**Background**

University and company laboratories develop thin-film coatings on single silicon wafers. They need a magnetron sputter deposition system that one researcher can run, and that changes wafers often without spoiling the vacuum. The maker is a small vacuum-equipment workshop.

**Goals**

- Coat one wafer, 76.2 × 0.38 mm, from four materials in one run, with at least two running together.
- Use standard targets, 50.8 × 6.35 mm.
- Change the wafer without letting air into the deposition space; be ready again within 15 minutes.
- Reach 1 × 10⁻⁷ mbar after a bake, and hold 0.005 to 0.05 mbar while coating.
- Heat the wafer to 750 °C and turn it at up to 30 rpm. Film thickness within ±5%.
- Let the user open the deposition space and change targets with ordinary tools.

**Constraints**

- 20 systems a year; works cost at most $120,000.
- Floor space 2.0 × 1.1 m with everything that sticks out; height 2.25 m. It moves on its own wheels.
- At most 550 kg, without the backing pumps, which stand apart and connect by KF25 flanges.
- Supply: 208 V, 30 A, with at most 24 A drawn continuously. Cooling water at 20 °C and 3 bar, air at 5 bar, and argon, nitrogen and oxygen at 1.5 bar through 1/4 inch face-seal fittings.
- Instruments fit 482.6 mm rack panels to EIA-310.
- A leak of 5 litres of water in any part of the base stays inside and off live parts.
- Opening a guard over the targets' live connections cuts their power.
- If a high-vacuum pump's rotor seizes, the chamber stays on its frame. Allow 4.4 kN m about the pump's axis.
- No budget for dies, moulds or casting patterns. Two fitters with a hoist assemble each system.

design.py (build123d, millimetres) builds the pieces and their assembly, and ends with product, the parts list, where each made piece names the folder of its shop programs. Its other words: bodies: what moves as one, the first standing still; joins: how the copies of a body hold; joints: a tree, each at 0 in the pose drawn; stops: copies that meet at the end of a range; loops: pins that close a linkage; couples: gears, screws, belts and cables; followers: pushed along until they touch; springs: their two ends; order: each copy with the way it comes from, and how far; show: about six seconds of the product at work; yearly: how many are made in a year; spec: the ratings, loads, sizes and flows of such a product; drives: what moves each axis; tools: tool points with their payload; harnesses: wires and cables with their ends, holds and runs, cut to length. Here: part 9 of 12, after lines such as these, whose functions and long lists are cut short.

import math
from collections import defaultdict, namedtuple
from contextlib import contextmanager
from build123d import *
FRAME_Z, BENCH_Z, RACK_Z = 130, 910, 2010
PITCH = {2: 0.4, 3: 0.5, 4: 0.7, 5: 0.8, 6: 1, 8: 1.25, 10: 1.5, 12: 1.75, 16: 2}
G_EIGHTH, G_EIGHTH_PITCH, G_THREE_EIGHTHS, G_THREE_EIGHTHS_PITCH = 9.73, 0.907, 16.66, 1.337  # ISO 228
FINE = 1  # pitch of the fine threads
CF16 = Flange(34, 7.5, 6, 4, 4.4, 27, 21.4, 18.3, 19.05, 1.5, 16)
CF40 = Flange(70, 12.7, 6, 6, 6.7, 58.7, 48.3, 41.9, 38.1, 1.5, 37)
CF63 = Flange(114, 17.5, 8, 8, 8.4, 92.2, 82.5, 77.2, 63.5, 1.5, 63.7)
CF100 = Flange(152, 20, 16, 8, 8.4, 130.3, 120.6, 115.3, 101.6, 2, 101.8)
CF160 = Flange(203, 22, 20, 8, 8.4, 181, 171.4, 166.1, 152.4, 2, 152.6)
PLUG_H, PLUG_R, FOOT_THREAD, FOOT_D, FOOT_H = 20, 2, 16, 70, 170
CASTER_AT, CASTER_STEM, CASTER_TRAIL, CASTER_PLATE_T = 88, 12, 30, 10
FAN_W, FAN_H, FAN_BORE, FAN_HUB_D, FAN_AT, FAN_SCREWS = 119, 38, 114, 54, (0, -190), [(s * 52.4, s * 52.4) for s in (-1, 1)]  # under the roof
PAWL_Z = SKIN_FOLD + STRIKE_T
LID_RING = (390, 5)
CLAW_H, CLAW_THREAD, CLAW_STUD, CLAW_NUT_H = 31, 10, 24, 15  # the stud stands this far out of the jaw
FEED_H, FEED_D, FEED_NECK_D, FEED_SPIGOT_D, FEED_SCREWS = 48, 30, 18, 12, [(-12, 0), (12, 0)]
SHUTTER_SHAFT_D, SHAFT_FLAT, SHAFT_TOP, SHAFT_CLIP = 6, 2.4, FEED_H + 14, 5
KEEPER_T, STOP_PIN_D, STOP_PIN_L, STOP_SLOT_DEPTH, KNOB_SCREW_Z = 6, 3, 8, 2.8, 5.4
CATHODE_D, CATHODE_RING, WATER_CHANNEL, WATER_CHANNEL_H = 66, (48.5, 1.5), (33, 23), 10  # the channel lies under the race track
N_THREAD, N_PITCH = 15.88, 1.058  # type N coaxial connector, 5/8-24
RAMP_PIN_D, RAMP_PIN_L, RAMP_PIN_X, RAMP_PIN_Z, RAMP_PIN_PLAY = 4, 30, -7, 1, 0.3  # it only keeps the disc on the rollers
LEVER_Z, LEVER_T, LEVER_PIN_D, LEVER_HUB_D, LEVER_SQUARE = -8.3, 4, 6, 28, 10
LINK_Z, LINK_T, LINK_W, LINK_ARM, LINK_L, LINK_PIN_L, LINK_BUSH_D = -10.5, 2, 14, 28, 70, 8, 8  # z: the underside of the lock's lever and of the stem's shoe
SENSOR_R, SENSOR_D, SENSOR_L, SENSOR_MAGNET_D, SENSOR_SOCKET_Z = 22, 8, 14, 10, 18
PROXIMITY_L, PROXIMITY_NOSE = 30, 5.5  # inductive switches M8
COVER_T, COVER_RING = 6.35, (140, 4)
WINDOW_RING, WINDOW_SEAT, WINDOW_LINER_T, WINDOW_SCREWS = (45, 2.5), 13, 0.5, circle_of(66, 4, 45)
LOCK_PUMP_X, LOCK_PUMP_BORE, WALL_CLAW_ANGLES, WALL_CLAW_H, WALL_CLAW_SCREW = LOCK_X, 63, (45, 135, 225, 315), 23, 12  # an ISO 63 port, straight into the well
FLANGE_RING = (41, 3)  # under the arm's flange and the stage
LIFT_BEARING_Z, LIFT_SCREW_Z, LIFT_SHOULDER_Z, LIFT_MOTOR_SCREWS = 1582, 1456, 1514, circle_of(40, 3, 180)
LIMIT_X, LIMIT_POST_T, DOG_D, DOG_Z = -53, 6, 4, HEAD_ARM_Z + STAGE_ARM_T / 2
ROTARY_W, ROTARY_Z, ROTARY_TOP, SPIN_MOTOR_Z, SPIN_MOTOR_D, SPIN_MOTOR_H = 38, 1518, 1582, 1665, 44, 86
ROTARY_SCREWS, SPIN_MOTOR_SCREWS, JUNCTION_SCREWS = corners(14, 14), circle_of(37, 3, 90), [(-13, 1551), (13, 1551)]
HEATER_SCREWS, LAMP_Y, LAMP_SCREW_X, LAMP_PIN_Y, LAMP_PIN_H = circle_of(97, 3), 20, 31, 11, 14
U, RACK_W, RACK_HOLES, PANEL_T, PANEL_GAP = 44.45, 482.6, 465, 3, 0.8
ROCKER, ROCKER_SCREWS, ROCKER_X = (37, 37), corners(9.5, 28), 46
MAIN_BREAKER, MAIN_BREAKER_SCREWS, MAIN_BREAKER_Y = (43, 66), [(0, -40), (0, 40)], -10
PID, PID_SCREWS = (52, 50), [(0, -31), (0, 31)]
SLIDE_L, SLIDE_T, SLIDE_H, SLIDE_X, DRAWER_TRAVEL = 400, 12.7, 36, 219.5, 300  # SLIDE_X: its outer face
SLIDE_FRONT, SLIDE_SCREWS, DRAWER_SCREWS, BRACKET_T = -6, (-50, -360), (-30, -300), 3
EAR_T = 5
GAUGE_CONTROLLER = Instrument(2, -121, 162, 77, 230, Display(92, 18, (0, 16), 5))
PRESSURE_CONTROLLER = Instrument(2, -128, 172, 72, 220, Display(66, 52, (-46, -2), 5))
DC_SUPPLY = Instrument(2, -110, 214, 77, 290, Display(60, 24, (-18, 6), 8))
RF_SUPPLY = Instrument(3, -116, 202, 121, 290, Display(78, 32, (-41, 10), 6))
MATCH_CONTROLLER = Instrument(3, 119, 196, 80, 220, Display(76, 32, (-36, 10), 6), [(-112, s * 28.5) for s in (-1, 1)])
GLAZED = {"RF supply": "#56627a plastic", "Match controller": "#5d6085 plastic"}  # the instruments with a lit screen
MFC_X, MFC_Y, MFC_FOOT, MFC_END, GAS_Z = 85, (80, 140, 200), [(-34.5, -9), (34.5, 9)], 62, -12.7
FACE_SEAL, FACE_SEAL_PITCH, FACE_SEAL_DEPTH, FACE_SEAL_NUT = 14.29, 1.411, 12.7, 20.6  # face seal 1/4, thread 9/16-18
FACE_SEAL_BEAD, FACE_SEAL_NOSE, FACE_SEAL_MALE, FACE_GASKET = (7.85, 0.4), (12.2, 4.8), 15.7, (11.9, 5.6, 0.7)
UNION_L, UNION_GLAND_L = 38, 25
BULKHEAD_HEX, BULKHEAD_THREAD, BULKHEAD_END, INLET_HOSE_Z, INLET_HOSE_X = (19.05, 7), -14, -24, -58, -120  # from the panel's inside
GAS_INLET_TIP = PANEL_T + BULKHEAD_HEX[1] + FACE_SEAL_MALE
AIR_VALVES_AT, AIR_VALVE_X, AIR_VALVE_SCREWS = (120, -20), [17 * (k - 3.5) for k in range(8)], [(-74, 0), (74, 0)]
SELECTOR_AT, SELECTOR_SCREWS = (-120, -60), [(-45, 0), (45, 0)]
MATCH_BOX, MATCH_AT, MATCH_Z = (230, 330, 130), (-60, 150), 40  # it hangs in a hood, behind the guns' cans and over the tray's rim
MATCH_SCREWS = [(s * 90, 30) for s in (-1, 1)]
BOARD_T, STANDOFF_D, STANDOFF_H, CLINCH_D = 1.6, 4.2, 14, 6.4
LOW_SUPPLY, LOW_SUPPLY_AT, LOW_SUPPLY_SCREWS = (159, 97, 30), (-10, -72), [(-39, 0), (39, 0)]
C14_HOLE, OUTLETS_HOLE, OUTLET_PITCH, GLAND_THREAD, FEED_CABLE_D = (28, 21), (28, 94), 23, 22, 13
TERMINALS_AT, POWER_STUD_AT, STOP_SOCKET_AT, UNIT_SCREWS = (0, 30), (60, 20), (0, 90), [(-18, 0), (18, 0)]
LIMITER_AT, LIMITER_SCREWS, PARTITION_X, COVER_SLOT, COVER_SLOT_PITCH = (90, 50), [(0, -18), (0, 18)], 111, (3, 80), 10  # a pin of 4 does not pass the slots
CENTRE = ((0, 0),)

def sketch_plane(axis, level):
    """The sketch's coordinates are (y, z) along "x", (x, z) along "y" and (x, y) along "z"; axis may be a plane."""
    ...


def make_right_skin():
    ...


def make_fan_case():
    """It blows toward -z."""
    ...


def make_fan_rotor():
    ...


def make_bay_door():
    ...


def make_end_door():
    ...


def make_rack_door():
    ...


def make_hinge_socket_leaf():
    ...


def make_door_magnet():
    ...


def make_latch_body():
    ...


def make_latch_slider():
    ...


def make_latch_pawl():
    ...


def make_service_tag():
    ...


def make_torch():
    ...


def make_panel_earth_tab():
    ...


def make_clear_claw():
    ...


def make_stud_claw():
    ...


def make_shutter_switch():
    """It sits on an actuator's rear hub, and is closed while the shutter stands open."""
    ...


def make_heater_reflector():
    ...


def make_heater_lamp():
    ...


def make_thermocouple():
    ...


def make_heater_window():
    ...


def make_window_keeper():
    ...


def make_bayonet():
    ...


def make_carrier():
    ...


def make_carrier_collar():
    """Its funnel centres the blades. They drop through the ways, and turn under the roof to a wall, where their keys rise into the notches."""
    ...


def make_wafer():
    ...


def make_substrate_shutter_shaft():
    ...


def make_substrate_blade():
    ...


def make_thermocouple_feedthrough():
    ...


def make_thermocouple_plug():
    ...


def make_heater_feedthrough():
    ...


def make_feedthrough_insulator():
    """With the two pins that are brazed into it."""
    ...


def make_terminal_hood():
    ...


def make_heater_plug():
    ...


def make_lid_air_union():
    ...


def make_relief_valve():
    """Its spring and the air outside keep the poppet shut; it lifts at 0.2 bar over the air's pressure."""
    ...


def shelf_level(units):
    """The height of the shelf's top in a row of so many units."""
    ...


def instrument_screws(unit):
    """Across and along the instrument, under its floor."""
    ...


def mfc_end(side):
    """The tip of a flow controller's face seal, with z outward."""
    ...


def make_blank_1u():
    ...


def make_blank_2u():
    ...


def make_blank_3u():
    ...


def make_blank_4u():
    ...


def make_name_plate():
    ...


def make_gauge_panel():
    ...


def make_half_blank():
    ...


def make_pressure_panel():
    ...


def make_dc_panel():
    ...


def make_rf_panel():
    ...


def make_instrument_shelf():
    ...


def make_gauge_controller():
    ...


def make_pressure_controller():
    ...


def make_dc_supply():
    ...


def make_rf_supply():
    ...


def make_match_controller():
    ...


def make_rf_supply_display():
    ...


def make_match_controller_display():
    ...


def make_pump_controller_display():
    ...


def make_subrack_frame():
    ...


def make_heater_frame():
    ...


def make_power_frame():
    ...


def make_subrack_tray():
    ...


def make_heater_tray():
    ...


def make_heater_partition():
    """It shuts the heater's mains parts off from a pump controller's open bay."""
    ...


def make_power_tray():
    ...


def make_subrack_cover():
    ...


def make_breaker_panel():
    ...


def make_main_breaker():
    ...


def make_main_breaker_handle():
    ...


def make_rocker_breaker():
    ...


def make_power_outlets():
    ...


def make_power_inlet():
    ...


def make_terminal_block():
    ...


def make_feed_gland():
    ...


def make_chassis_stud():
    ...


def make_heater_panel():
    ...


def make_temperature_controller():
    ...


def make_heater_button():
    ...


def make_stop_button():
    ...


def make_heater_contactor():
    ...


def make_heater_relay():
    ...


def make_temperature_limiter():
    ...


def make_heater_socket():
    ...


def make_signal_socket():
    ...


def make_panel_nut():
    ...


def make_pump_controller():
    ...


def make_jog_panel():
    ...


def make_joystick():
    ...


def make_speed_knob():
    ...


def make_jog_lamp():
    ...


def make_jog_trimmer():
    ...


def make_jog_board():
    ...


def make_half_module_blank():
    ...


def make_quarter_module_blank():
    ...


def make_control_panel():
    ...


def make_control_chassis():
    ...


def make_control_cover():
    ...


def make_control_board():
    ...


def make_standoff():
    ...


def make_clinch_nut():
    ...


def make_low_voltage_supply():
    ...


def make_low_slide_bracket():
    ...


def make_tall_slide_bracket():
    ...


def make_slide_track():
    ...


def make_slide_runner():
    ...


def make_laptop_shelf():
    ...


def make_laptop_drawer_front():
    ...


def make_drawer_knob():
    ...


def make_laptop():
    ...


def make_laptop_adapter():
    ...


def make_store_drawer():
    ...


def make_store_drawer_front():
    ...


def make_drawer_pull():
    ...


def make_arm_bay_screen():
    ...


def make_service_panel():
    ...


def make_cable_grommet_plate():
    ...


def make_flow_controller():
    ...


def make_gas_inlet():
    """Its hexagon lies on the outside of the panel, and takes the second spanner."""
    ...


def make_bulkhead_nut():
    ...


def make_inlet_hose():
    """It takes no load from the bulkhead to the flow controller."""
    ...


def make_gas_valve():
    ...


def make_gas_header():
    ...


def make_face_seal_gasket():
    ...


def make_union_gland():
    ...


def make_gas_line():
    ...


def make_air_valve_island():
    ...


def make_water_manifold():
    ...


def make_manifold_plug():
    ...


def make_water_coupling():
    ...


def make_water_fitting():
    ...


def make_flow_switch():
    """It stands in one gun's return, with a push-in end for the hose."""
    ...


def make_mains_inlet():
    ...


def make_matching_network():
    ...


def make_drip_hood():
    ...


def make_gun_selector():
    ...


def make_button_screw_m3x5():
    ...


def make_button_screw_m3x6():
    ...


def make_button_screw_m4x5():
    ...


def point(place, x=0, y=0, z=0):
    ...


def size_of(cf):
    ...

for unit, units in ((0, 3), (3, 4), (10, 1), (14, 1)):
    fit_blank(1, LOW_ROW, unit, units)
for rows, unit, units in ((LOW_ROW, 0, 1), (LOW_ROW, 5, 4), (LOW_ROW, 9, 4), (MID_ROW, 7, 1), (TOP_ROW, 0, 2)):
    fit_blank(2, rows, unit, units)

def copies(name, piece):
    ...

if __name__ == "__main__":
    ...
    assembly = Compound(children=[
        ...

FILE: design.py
        *copies("Heater reflector", make_heater_reflector()),  # Heater reflector
        *copies("Heater lamp", make_heater_lamp()),  # Heater lamp
        *copies("Heater window", make_heater_window()),  # Heater window
        *copies("Window keeper", make_window_keeper()),  # Window keeper
        *copies("Thermocouple", make_thermocouple()),  # Thermocouple
        *copies("Bayonet", make_bayonet()),  # Bayonet
        *copies("Carrier", make_carrier()),  # Carrier
        *copies("Carrier collar", make_carrier_collar()),  # Carrier collar
        *copies("Wafer", make_wafer()),  # Wafer
        *copies("Substrate shutter shaft", make_substrate_shutter_shaft()),  # Substrate shutter shaft
        *copies("Shutter switch", make_shutter_switch()),  # Shutter switch
        *copies("Substrate blade", make_substrate_blade()),  # Substrate blade
        *copies("Thermocouple feedthrough", make_thermocouple_feedthrough()),  # Thermocouple feedthrough
        *copies("Thermocouple plug", make_thermocouple_plug()),  # Thermocouple plug
        *copies("Heater feedthrough", make_heater_feedthrough()),  # Heater feedthrough
        *copies("Feedthrough insulator", make_feedthrough_insulator()),  # Feedthrough insulator
        *copies("Terminal hood", make_terminal_hood()),  # Terminal hood
        *copies("Heater plug", make_heater_plug()),  # Heater plug
        *copies("Lid air union", make_lid_air_union()),  # Lid air union
        *copies("Relief valve", make_relief_valve()),  # Relief valve
        *copies("Stud claw", make_stud_claw()),  # Stud claw
        *copies("Clear claw", make_clear_claw()),  # Clear claw
        *copies("Matching network", make_matching_network()),  # Matching network
        *copies("Drip hood", make_drip_hood()),  # Drip hood
        *copies("Bay door", make_bay_door()),  # Bay door
        *copies("Door magnet", make_door_magnet()),  # Door magnet
        *copies("Latch body", make_latch_body()),  # Latch body
        *copies("Latch slider", make_latch_slider()),  # Latch slider
        *copies("Latch pawl", make_latch_pawl()),  # Latch pawl
        *copies("End door", make_end_door()),  # End door
        *copies("Service tag", make_service_tag()),  # Service tag
        *copies("Service panel", make_service_panel()),  # Service panel
        *copies("Panel earth tab", make_panel_earth_tab()),  # Panel earth tab
        *copies("Flow controller", make_flow_controller()),  # Flow controller
        *copies("Face seal gasket", make_face_seal_gasket()),  # Face seal gasket
        *copies("Gas inlet", make_gas_inlet()),  # Gas inlet
        *copies("Bulkhead nut", make_bulkhead_nut()),  # Bulkhead nut
        *copies("Inlet hose", make_inlet_hose()),  # Inlet hose
        *copies("Gas valve", make_gas_valve()),  # Gas valve
        *copies("Gas header", make_gas_header()),  # Gas header
        *copies("Air valve island", make_air_valve_island()),  # Air valve island
        *copies("Gun selector", make_gun_selector()),  # Gun selector
        *copies("Water manifold", make_water_manifold()),  # Water manifold
        *copies("Water coupling", make_water_coupling()),  # Water coupling
        *copies("Manifold plug", make_manifold_plug()),  # Manifold plug
        *copies("Water fitting", make_water_fitting()),  # Water fitting
        *copies("Flow switch", make_flow_switch()),  # Flow switch
        *copies("Mains inlet", make_mains_inlet()),  # Mains inlet
        *copies("Union gland", make_union_gland()),  # Union gland
        *copies("Gas line", make_gas_line()),  # Gas line
        *copies("Blank 3U", make_blank_3u()),  # Blank 3U
        *copies("Blank 4U", make_blank_4u()),  # Blank 4U
        *copies("Blank 1U", make_blank_1u()),  # Blank 1U
        *copies("Subrack frame", make_subrack_frame()),  # Subrack frame
        *copies("Subrack tray", make_subrack_tray()),  # Subrack tray
        *copies("Standoff", make_standoff()),  # Standoff
        *copies("Jog board", make_jog_board()),  # Jog board
        *copies("Button screw M3x6", make_button_screw_m3x6()),  # Button screw M3x6
        *copies("Jog panel", make_jog_panel()),  # Jog panel
        *copies("Jog lamp", make_jog_lamp()),  # Jog lamp
        *copies("Joystick", make_joystick()),  # Joystick
        *copies("Panel nut", make_panel_nut()),  # Panel nut
        *copies("Speed knob", make_speed_knob()),  # Speed knob
        *copies("Jog trimmer", make_jog_trimmer()),  # Jog trimmer
        *copies("Button screw M3x5", make_button_screw_m3x5()),  # Button screw M3x5
        *copies("Half module blank", make_half_module_blank()),  # Half module blank
        *copies("Quarter module blank", make_quarter_module_blank()),  # Quarter module blank
        *copies("RF panel", make_rf_panel()),  # RF panel
        *copies("Instrument shelf", make_instrument_shelf()),  # Instrument shelf
        *copies("RF supply", make_rf_supply()),  # RF supply
        *copies("RF supply display", make_rf_supply_display()),  # RF supply display
        *copies("Match controller", make_match_controller()),  # Match controller
        *copies("Match controller display", make_match_controller_display()),  # Match controller display
        *copies("Blank 2U", make_blank_2u()),  # Blank 2U
        *copies("Control chassis", make_control_chassis()),  # Control chassis
        *copies("Clinch nut", make_clinch_nut()),  # Clinch nut
        *copies("Chassis stud", make_chassis_stud()),  # Chassis stud
        *copies("Control board", make_control_board()),  # Control board
        *copies("Low-voltage supply", make_low_voltage_supply()),  # Low-voltage supply
        *copies("Power inlet", make_power_inlet()),  # Power inlet
        *copies("Control panel", make_control_panel()),  # Control panel
        *copies("Control cover", make_control_cover()),  # Control cover
        *copies("Store drawer", make_store_drawer()),  # Store drawer
        *copies("Store drawer front", make_store_drawer_front()),  # Store drawer front
        *copies("Drawer pull", make_drawer_pull()),  # Drawer pull
        *copies("Slide track", make_slide_track()),  # Slide track
        *copies("Slide runner", make_slide_runner()),  # Slide runner
        *copies("Tall slide bracket", make_tall_slide_bracket()),  # Tall slide bracket
        *copies("Button screw M4x5", make_button_screw_m4x5()),  # Button screw M4x5
        *copies("DC panel", make_dc_panel()),  # DC panel
        *copies("DC supply", make_dc_supply()),  # DC supply
        *copies("Pressure panel", make_pressure_panel()),  # Pressure panel
        *copies("Pressure controller", make_pressure_controller()),  # Pressure controller
        *copies("Laptop shelf", make_laptop_shelf()),  # Laptop shelf
        *copies("Laptop drawer front", make_laptop_drawer_front()),  # Laptop drawer front
        *copies("Drawer knob", make_drawer_knob()),  # Drawer knob
        *copies("Low slide bracket", make_low_slide_bracket()),  # Low slide bracket
        *copies("Laptop", make_laptop()),  # Laptop
        *copies("Heater frame", make_heater_frame()),  # Heater frame
        *copies("Heater tray", make_heater_tray()),  # Heater tray
        *copies("Heater partition", make_heater_partition()),  # Heater partition
        *copies("Heater contactor", make_heater_contactor()),  # Heater contactor
        *copies("Heater relay", make_heater_relay()),  # Heater relay
        *copies("Temperature limiter", make_temperature_limiter()),  # Temperature limiter
        *copies("Heater socket", make_heater_socket()),  # Heater socket
        *copies("Signal socket", make_signal_socket()),  # Signal socket
        *copies("Heater panel", make_heater_panel()),  # Heater panel
        *copies("Heater button", make_heater_button()),  # Heater button
        *copies("Rocker breaker", make_rocker_breaker()),  # Rocker breaker
        *copies("Temperature controller", make_temperature_controller()),  # Temperature controller
        *copies("Pump controller", make_pump_controller()),  # Pump controller
        *copies("Pump controller display", make_pump_controller_display()),  # Pump controller display
        *copies("Subrack cover", make_subrack_cover()),  # Subrack cover
        *copies("Gauge panel", make_gauge_panel()),  # Gauge panel
        *copies("Gauge controller", make_gauge_controller()),  # Gauge controller
        *copies("Half blank", make_half_blank()),  # Half blank
        *copies("Laptop adapter", make_laptop_adapter()),  # Laptop adapter
        *copies("Power frame", make_power_frame()),  # Power frame
        *copies("Power tray", make_power_tray()),  # Power tray
        *copies("Terminal block", make_terminal_block()),  # Terminal block
        *copies("Power outlets", make_power_outlets()),  # Power outlets
        *copies("Feed gland", make_feed_gland()),  # Feed gland
        *copies("Breaker panel", make_breaker_panel()),  # Breaker panel
        *copies("Main breaker", make_main_breaker()),  # Main breaker
        *copies("Main breaker handle", make_main_breaker_handle()),  # Main breaker handle
        *copies("Fan case", make_fan_case()),  # Fan case
        *copies("Fan rotor", make_fan_rotor()),  # Fan rotor
        *copies("Name plate", make_name_plate()),  # Name plate
        *copies("Cable grommet plate", make_cable_grommet_plate()),  # Cable grommet plate
        *copies("Rack door", make_rack_door()),  # Rack door
        *copies("Hinge socket leaf", make_hinge_socket_leaf()),  # Hinge socket leaf
        *copies("Right skin", make_right_skin()),  # Right skin
        *copies("Arm bay screen", make_arm_bay_screen()),  # Arm bay screen
        *copies("Stop button", make_stop_button()),  # Stop button
        *copies("Torch", make_torch()),  # Torch
    ])


# What the pieces are made of, or bought as
def thread(is_male, d, start, end, at, axis, pitch):
    planes = [sketch_plane(axis, level)[0] for level in (start, end)]
    return [{"male": is_male, "d": d, "pitch": pitch or PITCH[d], **{word: point(Location(plane), *spot) for word, plane in zip(("from", "to"), planes)}} for spot in at]


def male(d, start, end, at=CENTRE, axis="z", pitch=0):
    return thread(True, d, start, end, at, axis, pitch)


def female(d, start, end, at=CENTRE, axis="z", pitch=0):
    return thread(False, d, start, end, at, axis, pitch)


def face_seal_thread(at):
    return male(FACE_SEAL, -FACE_SEAL_MALE, -FACE_SEAL_NOSE[1], axis=Plane(at), pitch=FACE_SEAL_PITCH)


def face_seal_nut_thread(at):
    return female(FACE_SEAL, FACE_GASKET[2] - FACE_SEAL_DEPTH, 0, axis=Plane(at), pitch=FACE_SEAL_PITCH)


def made(material, finish, names):
    return {name: {"folder": name.lower().replace(" ", "_"), "material": material, "finish": finish} for name in names.split(", ")}


def bought(name, look, grams, threads=None, **words):
    return {"bought": name, "finish": look[0], "material": look[1], "grams": grams, **({"threads": threads} if threads else {}), **words}


def unit(name, fixed, moving):
    """The two parts of one bought unit: piece, look, grams and threads of each."""
    return {piece: bought(name, *rest) for piece, *rest in (fixed, moving)}


def rack_unit(piece, name, sizes, paint, grams):
    floor = shelf_level(sizes.units)
    threads = female(4, -EAR_T, 0, sizes.ear) if sizes.ear else female(4, floor, floor + 8, instrument_screws(sizes), "y")
    screen = {f"{piece} display": bought(name, (GLAZED[piece], "PC"), 4)} if piece in GLAZED else {}
    return {piece: bought(name, (paint, SHEET_ALLOY), grams, threads), **screen}


STEEL, STAINLESS, AGED, ALLOY, SHEET_ALLOY = "mild steel S235", "stainless steel 304L", "stainless steel 17-4PH", "aluminium 6061-T6", "aluminium 5052-H32"
GREEN, BLACK, GREY = "#14574e paint", "#29292b paint", "#cfcdc7 paint"
BRIGHT, ZINCED, NICKELLED, COPPER, CERAMIC = ("stainless steel", STAINLESS), ("zinc steel", STEEL), ("nickel", "brass C360"), ("copper", "copper OFHC"), ("white plastic", "steatite")
CLEAN, FKM, MOULDED, ORANGE = ("polished stainless steel", "stainless steel 316L"), ("black rubber", "rubber FKM"), ("black plastic", "PBT-GF30"), ("#e2622d plastic", "PBT-GF30")
PIPE_STUD, PANEL_BUSH = male(G_EIGHTH, 0, -7, pitch=G_EIGHTH_PITCH), male(GLAND_THREAD, 0, -14, pitch=1.5)
SCREW_NORMS = {"Button screw": "ISO7380", "Cap screw": "ISO4762", "Hex bolt": "ISO4017", "Pan screw": "ISO7045", "Set screw": "ISO4026", "Sunk screw": "ISO10642", "Vented cap screw": "ISO4762", "Vented sunk screw": "ISO10642"}
O_RINGS = {"Lid ring": LID_RING, "Feedthrough ring": (6, 2), "Cathode ring": CATHODE_RING, "Cover ring": COVER_RING, "Window ring": WINDOW_RING, "Flange ring": FLANGE_RING}

PIECES = {
    # Frame, doors and table
    **made(STEEL, GREEN, "Short post, Tall post, Sill rail, Table rail, Chamber rail, Cross rail, Table end rail, Top front rail, Top side rail, Foot plug, Caster plate, Left skin, Right skin, Skin tab, "
           "Top skin, Drip tray, Drip hood, Lacing bar, Lacing bow, Riser, Cable tray, Rack cable tray, Foreline fork, Door pin, Door strike, Switch tab"),
    **made(STEEL, BLACK, "Bay door, End door, Rack door, Tall rack rail, Low rack rail, Low slide bracket, Tall slide bracket"),
    **made(ALLOY, "#35363a paint", "Table top"),
    **made(ALLOY, "aluminium", "Opening blank, Bridge post, Bridge plate"),
    **unit("swivel caster 76 with brake, stem M12, 200 kg", ("Caster fork", ("blackened steel", STEEL), 480, male(CASTER_STEM, FRAME_Z - CASTER_PLATE_T, FRAME_Z + 5)), ("Caster wheel", ("black plastic", "PA6"), 150)),
    "Levelling foot": bought("levelling foot M16 x 125 with lock nut, base 70, yellow zinc", ("brass", STEEL), 640, male(FOOT_THREAD, FRAME_Z, FOOT_H)),
    **unit("weld-on lift-off hinge 80, pin 8", ("Hinge pin leaf", (GREEN, STEEL), 78), ("Hinge socket leaf", (BLACK, STEEL), 54)),
    **unit("round flush slide latch 60, snap-in, with detent", ("Latch body", MOULDED, 30), ("Latch slider", MOULDED, 12, female(4, PAWL_Z + 1.9, PAWL_Z - 7, [(2, 0)]))),
    "Latch pawl": bought("pawl for the slide latch, with captive screw M4", ZINCED, 14, male(4, 2, -6, [(2, 0)])),
    "Door switch": bought("magnetic door switch M8 x 1, closed by its magnet within 10, 24 V 0.5 A", NICKELLED, 10, male(SENSOR_D, 0, -17, pitch=FINE)),
    "Door magnet": {"bought": "MAGNET 10x3"},
    "Cover pad": {"bought": "FOOT 16x5", "finish": "grey rubber"},
    "Torch": bought("torch with four D cells", ("black anodised", ALLOY), 1000, prop=True),
    "Earth stud": bought("weld stud M5 x 14", BRIGHT, 2.3, male(5, 1, 14)),
    "Earth nut": bought("nut M5 with captive toothed washer", BRIGHT, 1.6, female(5, 0, 5.5)),
    "Earth tab": bought("double weld tab 6.3, steel", ZINCED, 1.3),
    "Panel earth tab": bought("weld tab 6.3, aluminium", ("aluminium", SHEET_ALLOY), 0.3),
    # Chamber
    **made(STAINLESS, "polished stainless steel", "Shell, Chamber floor, CF160 tube, CF63 tube, CF40 tube, CF16 tube, Gun port tube, Gas port tube, Vent pipe, Gun stem, Arm tube"),
    **made(STAINLESS, "stainless steel", "Chamber rim, Chamber lug, CF160 clear flange, CF160 flange, CF100 flange, CF63 flange, CF40 flange, CF16 flange, CF160 blank, CF63 blank, Vent flange, Gas flange, Lid, Lid handle, Lid dowel"),
    **{f"{size_of(cf)} gasket": bought(f"copper gasket {size_of(cf)}", COPPER, grams) for cf, grams in ((CF16, 3), (CF40, 13), (CF63, 37), (CF100, 57), (CF160, 83))},
    **{name: {"bought": f"ORING {bore}x{cord}", "material": "rubber FKM"} for name, (bore, cord) in O_RINGS.items()},
    **unit("viewport CF63, borosilicate", ("Viewport flange", BRIGHT, 860), ("Viewport glass", ("clear", "borosilicate glass 3.3"), 31)),
    **unit("diaphragm valve with hand wheel, 3/8 tube ends", ("Vent valve body", BRIGHT, 290), ("Vent valve handle", MOULDED, 30)),
    "Pirani gauge": bought("convection Pirani gauge CF40, 24 V 1 W", BRIGHT, 480),
    "Ion gauge": bought("hot-cathode ion gauge CF40 with its electronics, 24 V 16 W", BRIGHT, 700),
    "Manometer": bought("capacitance manometer CF40, 0.1 Torr, 24 V 1 W", BRIGHT, 900),
    "Clear claw": bought("claw clamp jaw ISO-K 400, with captive collar nut M10", ZINCED, 114, female(CLAW_THREAD, CLAW_H, CLAW_H + CLAW_NUT_H)),
    "Stud claw": bought("claw clamp jaw ISO-K 400, with stud M10", ZINCED, 140, male(CLAW_THREAD, CLAW_H / 2, CLAW_H + CLAW_STUD)),
    # Shutters
    **made(STAINLESS, "stainless steel", "Feedthrough body, Shutter housing, Viewport shaft, Shaft keeper, Gun shutter shaft, Substrate shutter shaft, Blade hub"),
    **made(STAINLESS, "brushed stainless steel", "Gun shutter blade, Substrate blade, Viewport blade"),
    **made("PEEK", "beige plastic", "Feedthrough bush, Gun insulator, Gate glide, Rod bush, Rod slider"),
    **made(ALLOY, "black anodised", "Shutter knob, Crank housing, Crank drum, Arm handle, Stop collar"),
    "Shaft clip": {"bought": f"DIN6799 {SHAFT_CLIP}", "flexible": True},
    "Stop pin": {"bought": f"ISO2338 {STOP_PIN_D}x{STOP_PIN_L}", "material": "stainless steel 304"},
    **unit("pneumatic vane rotary actuator size 10, hollow shaft, adjustable stops, a meter-out one-way needle throttle in each port, push-in for 4 mm hose, 5 bar 0.15 N m",
           ("Actuator case", ("aluminium", ALLOY), 70, female(3, 0, 8, FEED_SCREWS)), ("Actuator vane", BRIGHT, 15)),
    "Shutter switch": bought("clamp-on switch unit for vane actuator size 10, reed contact, 24 V 0.1 A", MOULDED, 12),
    # Guns
    **made(STAINLESS, "stainless steel", "Gun flange, Gun base"),
    **made(STAINLESS, "brushed stainless steel", "Target clamp, Ground shield"),
    **made("stainless steel 430", "stainless steel", "Magnet yoke"),
    **made("copper OFHC", "copper", "Cathode, Water stub, Cathode terminal"),
    **made("brass C360", "brass", "Hose ferrule"),
    **made(ALLOY, "aluminium", "Gun can, Gun can cap"),
    "Screw sleeve": bought("alumina shoulder bush for M3, with a cup for the head", ("white plastic", "alumina"), 0.7),
    "Ring magnet": bought("NdFeB ring magnet 46 x 38 x 12, N42SH", ("nickel", "magnet NdFeB"), 47),
    "Centre magnet": bought("NdFeB disc magnet 18 x 12, N42SH", ("nickel", "magnet NdFeB"), 23),
    "Target mesh": bought("copper gauze disc 50.8", COPPER, 2),
    "Target": bought("sputter target 50.8 x 6.35, titanium", ("brushed stainless steel", "titanium"), 58),
    "Hose grommet": bought("oblong grommet for two hoses of 6", ("black rubber", "rubber EPDM"), 2),
    "Gun jack": bought("type N bulkhead jack, thread M16 x 1, 1000 V", NICKELLED, 32, male(16, 0, -10, pitch=FINE) + male(N_THREAD, 9, 18, pitch=N_PITCH)),
    "Gun plug": bought("type N cable plug, 1000 V", NICKELLED, 40, female(N_THREAD, 10, 19.5, pitch=N_PITCH)),
    # Gates
    **made(STAINLESS, "brushed stainless steel", "Lock gate seat half, Lock gate back half, Main gate seat half, Main gate back half, Lock bonnet seat, Main bonnet seat, Lock bonnet, Main bonnet, Gate cover plate, Stepper boss"),
    **made(STAINLESS, "stainless steel", "Gate flange, Gate disc, Main lever"),
    **made(AGED, "stainless steel", "Lock carriage, Main carriage, Gate rail, Gate ramp, Gate cam, Disc stop, Pivot arm, Lock lever, Gate link, Stem shoe, Gate stem"),
    **made("stainless steel 304", "stainless steel", "Lock gate spring, Main gate spring, Crank pin"),
    **made("stainless steel 316L", "stainless steel", "Gate bellows"),
    **made("bronze CuSn12", "bronze", "Stem bush"),
    **made("phosphor bronze", "bronze", "Crank nut, Guide bush, Lift nut"),
    **made(ALLOY, "brushed stainless steel", "Sensor can, Sensor bridge"),
    "Bonnet ring": bought("O-ring 140 x 2.5 FKM", FKM, 4),
    "Gate ring": bought("O-ring 150 x 3.5 FKM, 70 Shore A", FKM, 8.5, flexible=True),
    "Gate roller": bought("stainless cam follower 8 x 5, stud M4 x 4, vacuum grease", ("stainless steel", "stainless steel 440C"), 2.5, male(4, 0, -LEVER_T)),
    "Ramp pin": {"bought": f"ISO2338 {RAMP_PIN_D}x{RAMP_PIN_L}", "material": "stainless steel 440C"},
    "Link pin": {"bought": f"ISO2338 {LEVER_PIN_D}x{LINK_PIN_L}", "material": "stainless steel 440C"},
    "Link bush": bought("dry plain bush 6 x 8 x 4, PTFE on a bronze back", ("bronze", "phosphor bronze"), 0.7),
    "Sensor magnet": bought("SmCo magnet in a welded stainless capsule 10 x 4", BRIGHT, 2.6),
    **unit("double-row angular contact ball bearing 3202, 15 x 35 x 15.9", ("Crank bearing outer", ("steel", "bearing steel 100Cr6"), 48), ("Crank bearing inner", ("steel", "bearing steel 100Cr6"), 20)),
    "Crank circlip": bought("internal circlip DIN 472 35 x 1.5", ("blackened steel", "spring steel"), 3.6, flexible=True),
    "Crank clip": {"bought": "DIN6799 12"},
    "Gate sensor": bought("magnetoresistive proximity switch M8 x 1, switching distance 23, two wires, 24 V 0.1 A", BRIGHT, 4, male(SENSOR_D, 0, SENSOR_L - 3, pitch=FINE)),
    "Proximity switch": bought("inductive proximity switch M8 x 1, switching distance 2, two wires, 24 V 0.2 A", BRIGHT, 12, male(SENSOR_D, PROXIMITY_NOSE, 0, pitch=FINE)),
    "Sensor socket": bought("panel socket M8, four poles, thread M8 x 0.5", NICKELLED, 6, male(8, 0, -5, pitch=0.5)),
    "Can plug": bought("blanking plug M8 x 0.5", NICKELLED, 3, male(8, 0, -4, pitch=0.5)),
    "Gate shaft seal": bought("vacuum shaft seal 14 x 24 x 7 FKM, two lips", FKM, 4),
    **unit("stepper motor NEMA 23 with planetary gearbox 47:1, 24 V 40 W", ("Gate motor case", ("black paint", STEEL), 1650), ("Gate motor shaft", BRIGHT, 70)),
    # Pumps
    **unit("turbomolecular pump CF160, 500 l/s, with air-cooling bracket and brushless motor 48 V 300 W", ("Main turbo case", BRIGHT, 12000), ("Main turbo rotor", ("aluminium", "aluminium 7075-T6"), 1900)),
    **unit("turbomolecular pump ISO-K 63, 60 l/s, with vent valve output and brushless motor 24 V 100 W", ("Lock turbo case", ("aluminium", ALLOY), 2600), ("Lock turbo rotor", ("aluminium", "aluminium 7075-T6"), 120)),
    "Foreline ring": bought("centring ring KF25 with FKM O-ring", BRIGHT, 12),
    "Lock pump ring": bought("centring ring ISO 63 with FKM O-ring and outer ring", BRIGHT, 45),
    "Wall claw": bought("single wall claw ISO-K 63, with captive bolt M8 x 35", ZINCED, 58, male(8, 0, -WALL_CLAW_SCREW)),
    **unit("clamp KF25 with wing bolt", ("Foreline clamp", ("aluminium", ALLOY), 40), ("Foreline clamp jaw", ("aluminium", ALLOY), 28)),
    "Foreline hose": bought("braided corrugated hose KF25, 1200 long", ("brushed stainless steel", STAINLESS), 750),
    "Lock foreline hose": bought("braided corrugated hose KF25, 1350 long", ("brushed stainless steel", STAINLESS), 840),
    # Load lock and arm
    **made(STAINLESS, "stainless steel", "Lock flange, Lock neck, Arm flange, Arm end cap"),
    **made(ALLOY, "aluminium", "Lock body, Lock cover, Window bezel, Paddle"),
    **made("aluminium 6061-T4", "aluminium", "Cover handle"),
    **made("stainless steel 316L", "stainless steel", "Arm rod, Spindle"),
    **made("acetal (POM)", "black plastic", "Handle bush"),
    "Neck ring": bought("O-ring 85 x 3 FKM", FKM, 3.6),
    "Window glass": bought("borosilicate sight glass 56 x 6", ("clear", "borosilicate glass 3.3"), 33),
    "Window liner": bought("PTFE washer 56 x 44 x 0.5", ("white plastic", "PTFE"), 1),
    "Lock vent valve": bought("solenoid vent valve G1/8 with sealing ring, normally closed, 24 V 2 W", ("black plastic", STAINLESS), 110, PIPE_STUD),
    "Lock gauge": bought("Pirani gauge G1/8 with sealing ring, 24 V 1 W", BRIGHT, 120, PIPE_STUD),
    "Inner magnet": bought("SmCo ring magnet stack 23 x 12.2 x 46", ("nickel", "SmCo"), 115),
    "Outer magnet": bought("SmCo ring magnet stack 47.8 x 30 x 46", ("nickel", "SmCo"), 425),
    # Stage
    **made(STAINLESS, "stainless steel", "Stage base, Stage head, Rotary housing, Heater tube, Heater can, Window keeper"),
    **made("stainless steel 316L", "#3a3a3c steel", "Stage bellows"),
    **made("stainless steel 304", "stainless steel", "Lift screw, Coupling, Bearing spacer"),
    **made("hardened shaft steel", "steel", "Guide rod"),
    **made(ALLOY, "#6a6a6e anodised", "Lift post"),
    **made(ALLOY, "aluminium", "Lift column, Lift housing, Limit post, Motor stand, Terminal hood"),
    **made("nickel alloy 625", "polished stainless steel", "Heater reflector"),
    **made("nickel alloy 625", "brushed stainless steel", "Bayonet, Carrier, Carrier collar"),
    **{f"Stage bearing {ring}": {"bought": "BEARING 688"} for ring in ("outer", "inner")},
    **unit("DC motor with planetary gearhead 52, 24 V 20 W, 100 rpm 1.2 N m", ("Lift motor case", ("aluminium", STEEL), 720, female(4, 0, 10, LIFT_MOTOR_SCREWS)), ("Lift motor shaft", ("steel", STEEL), 15)),
    **unit("DC motor with planetary gearhead 44, 24 V 6 W, 40 rpm 0.6 N m", ("Spin motor case", ("#23232e paint", STEEL), 480, female(3, 0, 8, SPIN_MOTOR_SCREWS)), ("Spin motor shaft", ("steel", STEEL), 15)),
    "Limit dog": {"bought": f"ISO2338 {DOG_D}x20"},
    **unit("subminiature microswitch V4, pin plunger, 24 V 3 A", ("Limit switch", MOULDED, 1.6), ("Limit plunger", ("red plastic", "PBT-GF30"), 0.1)),
    "Spindle seal": bought("vacuum shaft seal 8 x 14 x 5 FKM, two lips", FKM, 1),
    "Junction box": bought("die-cast junction box 66 x 36 x 80 with M8 and M12 sockets, wired to order", ("#8b8b90 paint", ALLOY), 210, female(3, ROTARY_W / 2, ROTARY_W / 2 + 9, JUNCTION_SCREWS, "y")),
    "Heater lamp": bought("quartz halogen lamp 120 V 800 W in ceramic holders, with alumina terminal caps", CERAMIC, 35, female(3, 0, -6, [(-LAMP_SCREW_X, 0), (LAMP_SCREW_X, 0)])),
    "Lead post": bought("steatite wire clamp, two ways, on a skirted post with vented stud M4", CERAMIC, 9, male(4, 0, -6)),
    "Thermocouple": bought("sheathed type K thermocouple 1.5 with M6 fitting", BRIGHT, 3, male(6, 0, -5)),
    "Heater window": bought("quartz disc 90 x 2 with a hole of 18", ("clear", "quartz glass"), 27),
    "Wafer": bought("silicon wafer 76.2", ("#5a5f6b paint", "silicon"), 4, prop=True),
    "Thermocouple feedthrough": bought("type K thermocouple feedthrough CF16, two pairs", BRIGHT, 80),
    "Thermocouple plug": bought("type K thermocouple socket, two pairs", ("#d9a21b plastic", "PA6"), 8),
    **unit("two-pin power feedthrough CF16 with alumina sleeves and terminal caps, 250 V 15 A", ("Heater feedthrough", BRIGHT, 55), ("Feedthrough insulator", ("white plastic", "alumina"), 18)),
    "Heater plug": bought("angled circular connector M16, three poles 250 V 16 A", ("chrome", "zinc"), 60, male(16, 0, -5, pitch=1.5)),
    "Lid air union": bought("push-in elbow union with throttle for 4 mm hose, mounting stud G1/8", ORANGE, 10, PIPE_STUD),
    "Relief valve": bought("vacuum-tight overpressure relief valve G3/8 with FKM sealing ring and seat, opens at 0.2 bar", BRIGHT, 45, male(G_THREE_EIGHTHS, 0, -8, pitch=G_THREE_EIGHTHS_PITCH)),
    # Racks
    **made(SHEET_ALLOY, BLACK, "Blank 1U, Blank 2U, Blank 3U, Blank 4U, Half blank, RF panel, Control panel, Store drawer, Store drawer front, Laptop shelf, Laptop drawer front, "
           "Arm bay frame, Arm bay floor, Arm bay roof, Arm bay screen, Service panel"),
    **made(SHEET_ALLOY, GREY, "Breaker panel, Heater panel, Gauge panel, Jog panel, Half module blank, Quarter module blank, Name plate"),
    **made(SHEET_ALLOY, "#47484c paint", "Pressure panel"),
    **made(SHEET_ALLOY, "#77777a paint", "DC panel"),
    **made(SHEET_ALLOY, "white paint", "Service tag"),
    **made(SHEET_ALLOY, "aluminium", "Instrument shelf, Subrack frame, Heater frame, Power frame, Subrack tray, Heater tray, Heater partition, Power tray, Subrack cover, Control chassis, Control cover"),
    **made("FR4", "green plastic", "Control board, Jog board"),
    **rack_unit("Gauge controller", "vacuum gauge controller, three channels with set-point relay, 208 V 50 W", GAUGE_CONTROLLER, "#4b4f52 paint", 1500),

    **rack_unit("Pressure controller", "adaptive pressure controller with stepper drive, 208 V 100 W", PRESSURE_CONTROLLER, "#55575b paint", 1800),
    **rack_unit("DC supply", "DC magnetron supply 500 W with interlock input, 208 V 650 W", DC_SUPPLY, "#2e2e30 paint", 4500),
    **rack_unit("RF supply", "RF generator 300 W 13.56 MHz with interlock input, 208 V 600 W", RF_SUPPLY, "#333336 paint", 7500),
    **rack_unit("Match controller", "matching network controller, 208 V 40 W", MATCH_CONTROLLER, "#30333c paint", 1600),
    **unit("turbopump controller, 21 HP module, 208 V 350 W", ("Pump controller", (GREY, SHEET_ALLOY), 1800), ("Pump controller display", ("#5c7f45 plastic", "PC"), 2)),
    **unit("two-pole circuit breaker 240 V 20 A with undervoltage release", ("Main breaker", MOULDED, 300, female(3, 0, -6, MAIN_BREAKER_SCREWS)), ("Main breaker handle", ("white plastic", "PBT-GF30"), 15)),
    "Rocker breaker": bought("two-pole rocker circuit breaker 240 V 10 A", MOULDED, 110, female(3, 0, -6, ROCKER_SCREWS)),
    "Power outlets": bought("snap-in strip of four IEC outlets, 250 V 10 A", MOULDED, 55),
    "Power inlet": bought("snap-in IEC C14 inlet with fuses, 250 V 10 A", MOULDED, 16),
    "Terminal block": bought("distribution block 300 V 40 A, two poles and earth, with a pair of 1 A fuses", ("grey plastic", "PA6"), 120, female(4, 0, 8, UNIT_SCREWS)),
    "Feed gland": bought("cable gland M22 x 1.5 for 10 to 14", ("black plastic", "PA6"), 16, male(GLAND_THREAD, 0, -10, pitch=1.5)),
    "Chassis stud": {"bought": "STUD M5x16"},
    "Standoff": {"bought": f"STANDOFF M3x{STANDOFF_H}"},
    "Clinch nut": {"bought": "CLINCH M5"},
    "Panel nut": bought("panel nut M22 x 1.5", NICKELLED, 10, female(GLAND_THREAD, 0, 5, pitch=1.5)),
    "Temperature controller": bought("PID temperature controller for type K with over-temperature cut-out relay, 208 V 5 W", MOULDED, 200, female(3, 0, -6, PID_SCREWS)),
    "Temperature limiter": bought("latching safety temperature limiter for type K, trips at 900 C or on a broken probe, 208 V 3 W", MOULDED, 130, female(4, 0, 8, LIMITER_SCREWS)),
    "Heater button": bought("latching push button 22, two poles, 24 V 3 A", ("#17332e plastic", "PBT-GF30"), 30, PANEL_BUSH),
    "Stop button": bought("emergency stop button 22, two break contacts, 250 V 3 A, M12 socket", ("red plastic", "PBT-GF30"), 70, PANEL_BUSH),
    "Heater contactor": bought("two-pole power relay 250 V 25 A, coil 24 V 2 W", MOULDED, 90, female(4, 0, 8, UNIT_SCREWS)),
    "Heater relay": bought("solid-state relay 240 V 25 A, input 4 to 32 V", MOULDED, 90, female(4, 0, 8, UNIT_SCREWS)),
    "Heater socket": bought("panel socket M17, three poles 250 V 14 A", NICKELLED, 45, PANEL_BUSH),
    "Signal socket": bought("panel socket M12, four poles 250 V 4 A, for a hole of 22", NICKELLED, 35, PANEL_BUSH),
    "Joystick": bought("four-way joystick switch 22 with push contact, 24 V 2 A", MOULDED, 60, PANEL_BUSH),
    "Speed knob": bought("panel potentiometer 22 with knob, 100 k", ("aluminium", ALLOY), 35, PANEL_BUSH),
    "Jog lamp": bought("snap-in LED indicator 6, 24 V 12 mA", ("#303030 plastic", "PC"), 0.6),
    "Jog trimmer": bought("panel trimmer 50 k, bush M6 x 0.5", ("blackened steel", "brass C360"), 3, male(6, 0, -10, pitch=0.5)),
    "Low-voltage supply": bought("enclosed power supply, 208 V to 24 V 100 W", ("aluminium", SHEET_ALLOY), 480, female(3, 0, 5, LOW_SUPPLY_SCREWS)),
    **unit("telescopic slide 400 with stops and hold-in detent", ("Slide track", ZINCED, 300, female(4, 0, -3, [(0, z) for z in SLIDE_SCREWS], "x")),
           ("Slide runner", ZINCED, 220, female(4, -SLIDE_T, -5, [(0, z) for z in DRAWER_SCREWS], "x"))),
    "Drawer knob": bought("mushroom knob 32, M5", MOULDED, 16, female(5, 0, 10)),
    "Drawer pull": bought("finger pull 36, M5", ("#1f55c8 plastic", "PA6"), 18, female(5, 0, 10)),
    "Laptop": bought("laptop computer, 19 V 65 W", ("#a9aaad plastic", "ABS"), 2600),
    "Laptop adapter": bought("laptop mains adapter, 208 V to 19 V 65 W", ("black plastic", "PC"), 260),
    **unit("axial fan 119 x 38 with finger guard and brushless motor 24 V 5 W", ("Fan case", MOULDED, 190, female(4, 0, 6, FAN_SCREWS)), ("Fan rotor", MOULDED, 80)),
    # Services
    **made(CLEAN[1], CLEAN[0], "Gas header, Gas line"),
    **made("stainless steel 304", "stainless steel", "Water manifold"),
    "Cable grommet plate": bought("split cable entry plate 200 x 52 with gripping collars", ("black rubber", "rubber EPDM"), 85),
    "Flow controller": bought("mass flow controller, face seal 1/4 male ends, 24 V 4 W", CLEAN, 900, female(4, 0, -8, MFC_FOOT) + face_seal_thread(mfc_end(-1)) + face_seal_thread(mfc_end(1))),
    "Gas inlet": bought("face seal 1/4 male bulkhead body with weld end", CLEAN, 60,
                        male(FACE_SEAL, PANEL_T, BULKHEAD_THREAD, pitch=FACE_SEAL_PITCH) + face_seal_thread(Pos(0, 0, GAS_INLET_TIP))),  # the outer end takes the building's gas line
    "Bulkhead nut": bought("bulkhead nut 9/16-18", CLEAN, 6, female(FACE_SEAL, 0, 5, pitch=FACE_SEAL_PITCH)),
    "Inlet hose": bought("flexible stainless tube 1/4, with face seal female nut and weld end", CLEAN, 48, face_seal_nut_thread(mfc_end(-1))),
    "Gas valve": bought("air-operated diaphragm valve, normally closed, face seal 1/4 female and weld end", CLEAN, 300, face_seal_nut_thread(mfc_end(1))),
    "Face seal gasket": bought("face seal 1/4 gasket, annealed 316L", CLEAN, 0.5),
    "Union body": bought("face seal 1/4 male body with weld end", CLEAN, 28, face_seal_thread(Pos(0, 0, UNION_L))),
    "Union gland": bought("face seal 1/4 gland with female nut", CLEAN, 32, face_seal_nut_thread(Location())),
    "Air valve island": bought("valve island with eight solenoid valves 24 V 1 W, the fourth with an enabling input, push-in ports", ("grey plastic", "PBT-GF30"), 750, female(4, 0, -8, AIR_VALVE_SCREWS)),
    "Manifold plug": bought("hexagon plug G1/8 with sealing ring", NICKELLED, 11, PIPE_STUD),
    "Water coupling": bought("hose nipple 13, G3/8 with sealing ring", NICKELLED, 45, male(G_THREE_EIGHTHS, 0, -9, pitch=G_THREE_EIGHTHS_PITCH)),
    "Water fitting": bought("push-in fitting G1/8 for 6 mm hose", NICKELLED, 17, PIPE_STUD),
    "Flow switch": bought("in-line flow switch G1/8, closes above 0.8 l/min, 24 V 0.5 A", ("brass", "brass C360"), 130, PIPE_STUD),
    "Mains inlet": bought("flanged locking inlet L6-30, 250 V 30 A", ("white plastic", "PA6"), 170),
    "Matching network": bought("automatic RF matching network 300 W 13.56 MHz", ("aluminium", SHEET_ALLOY), 4500,
                               [hole for s in (-1, 1) for hole in female(5, s * MATCH_BOX[1] / 2, s * (MATCH_BOX[1] / 2 - 10), MATCH_SCREWS, "y")]),
    "Gun selector": bought("coaxial changeover relay, type N, 1000 V, coil 24 V 3 W", ("aluminium", ALLOY), 420, female(4, 0, -8, SELECTOR_SCREWS)),
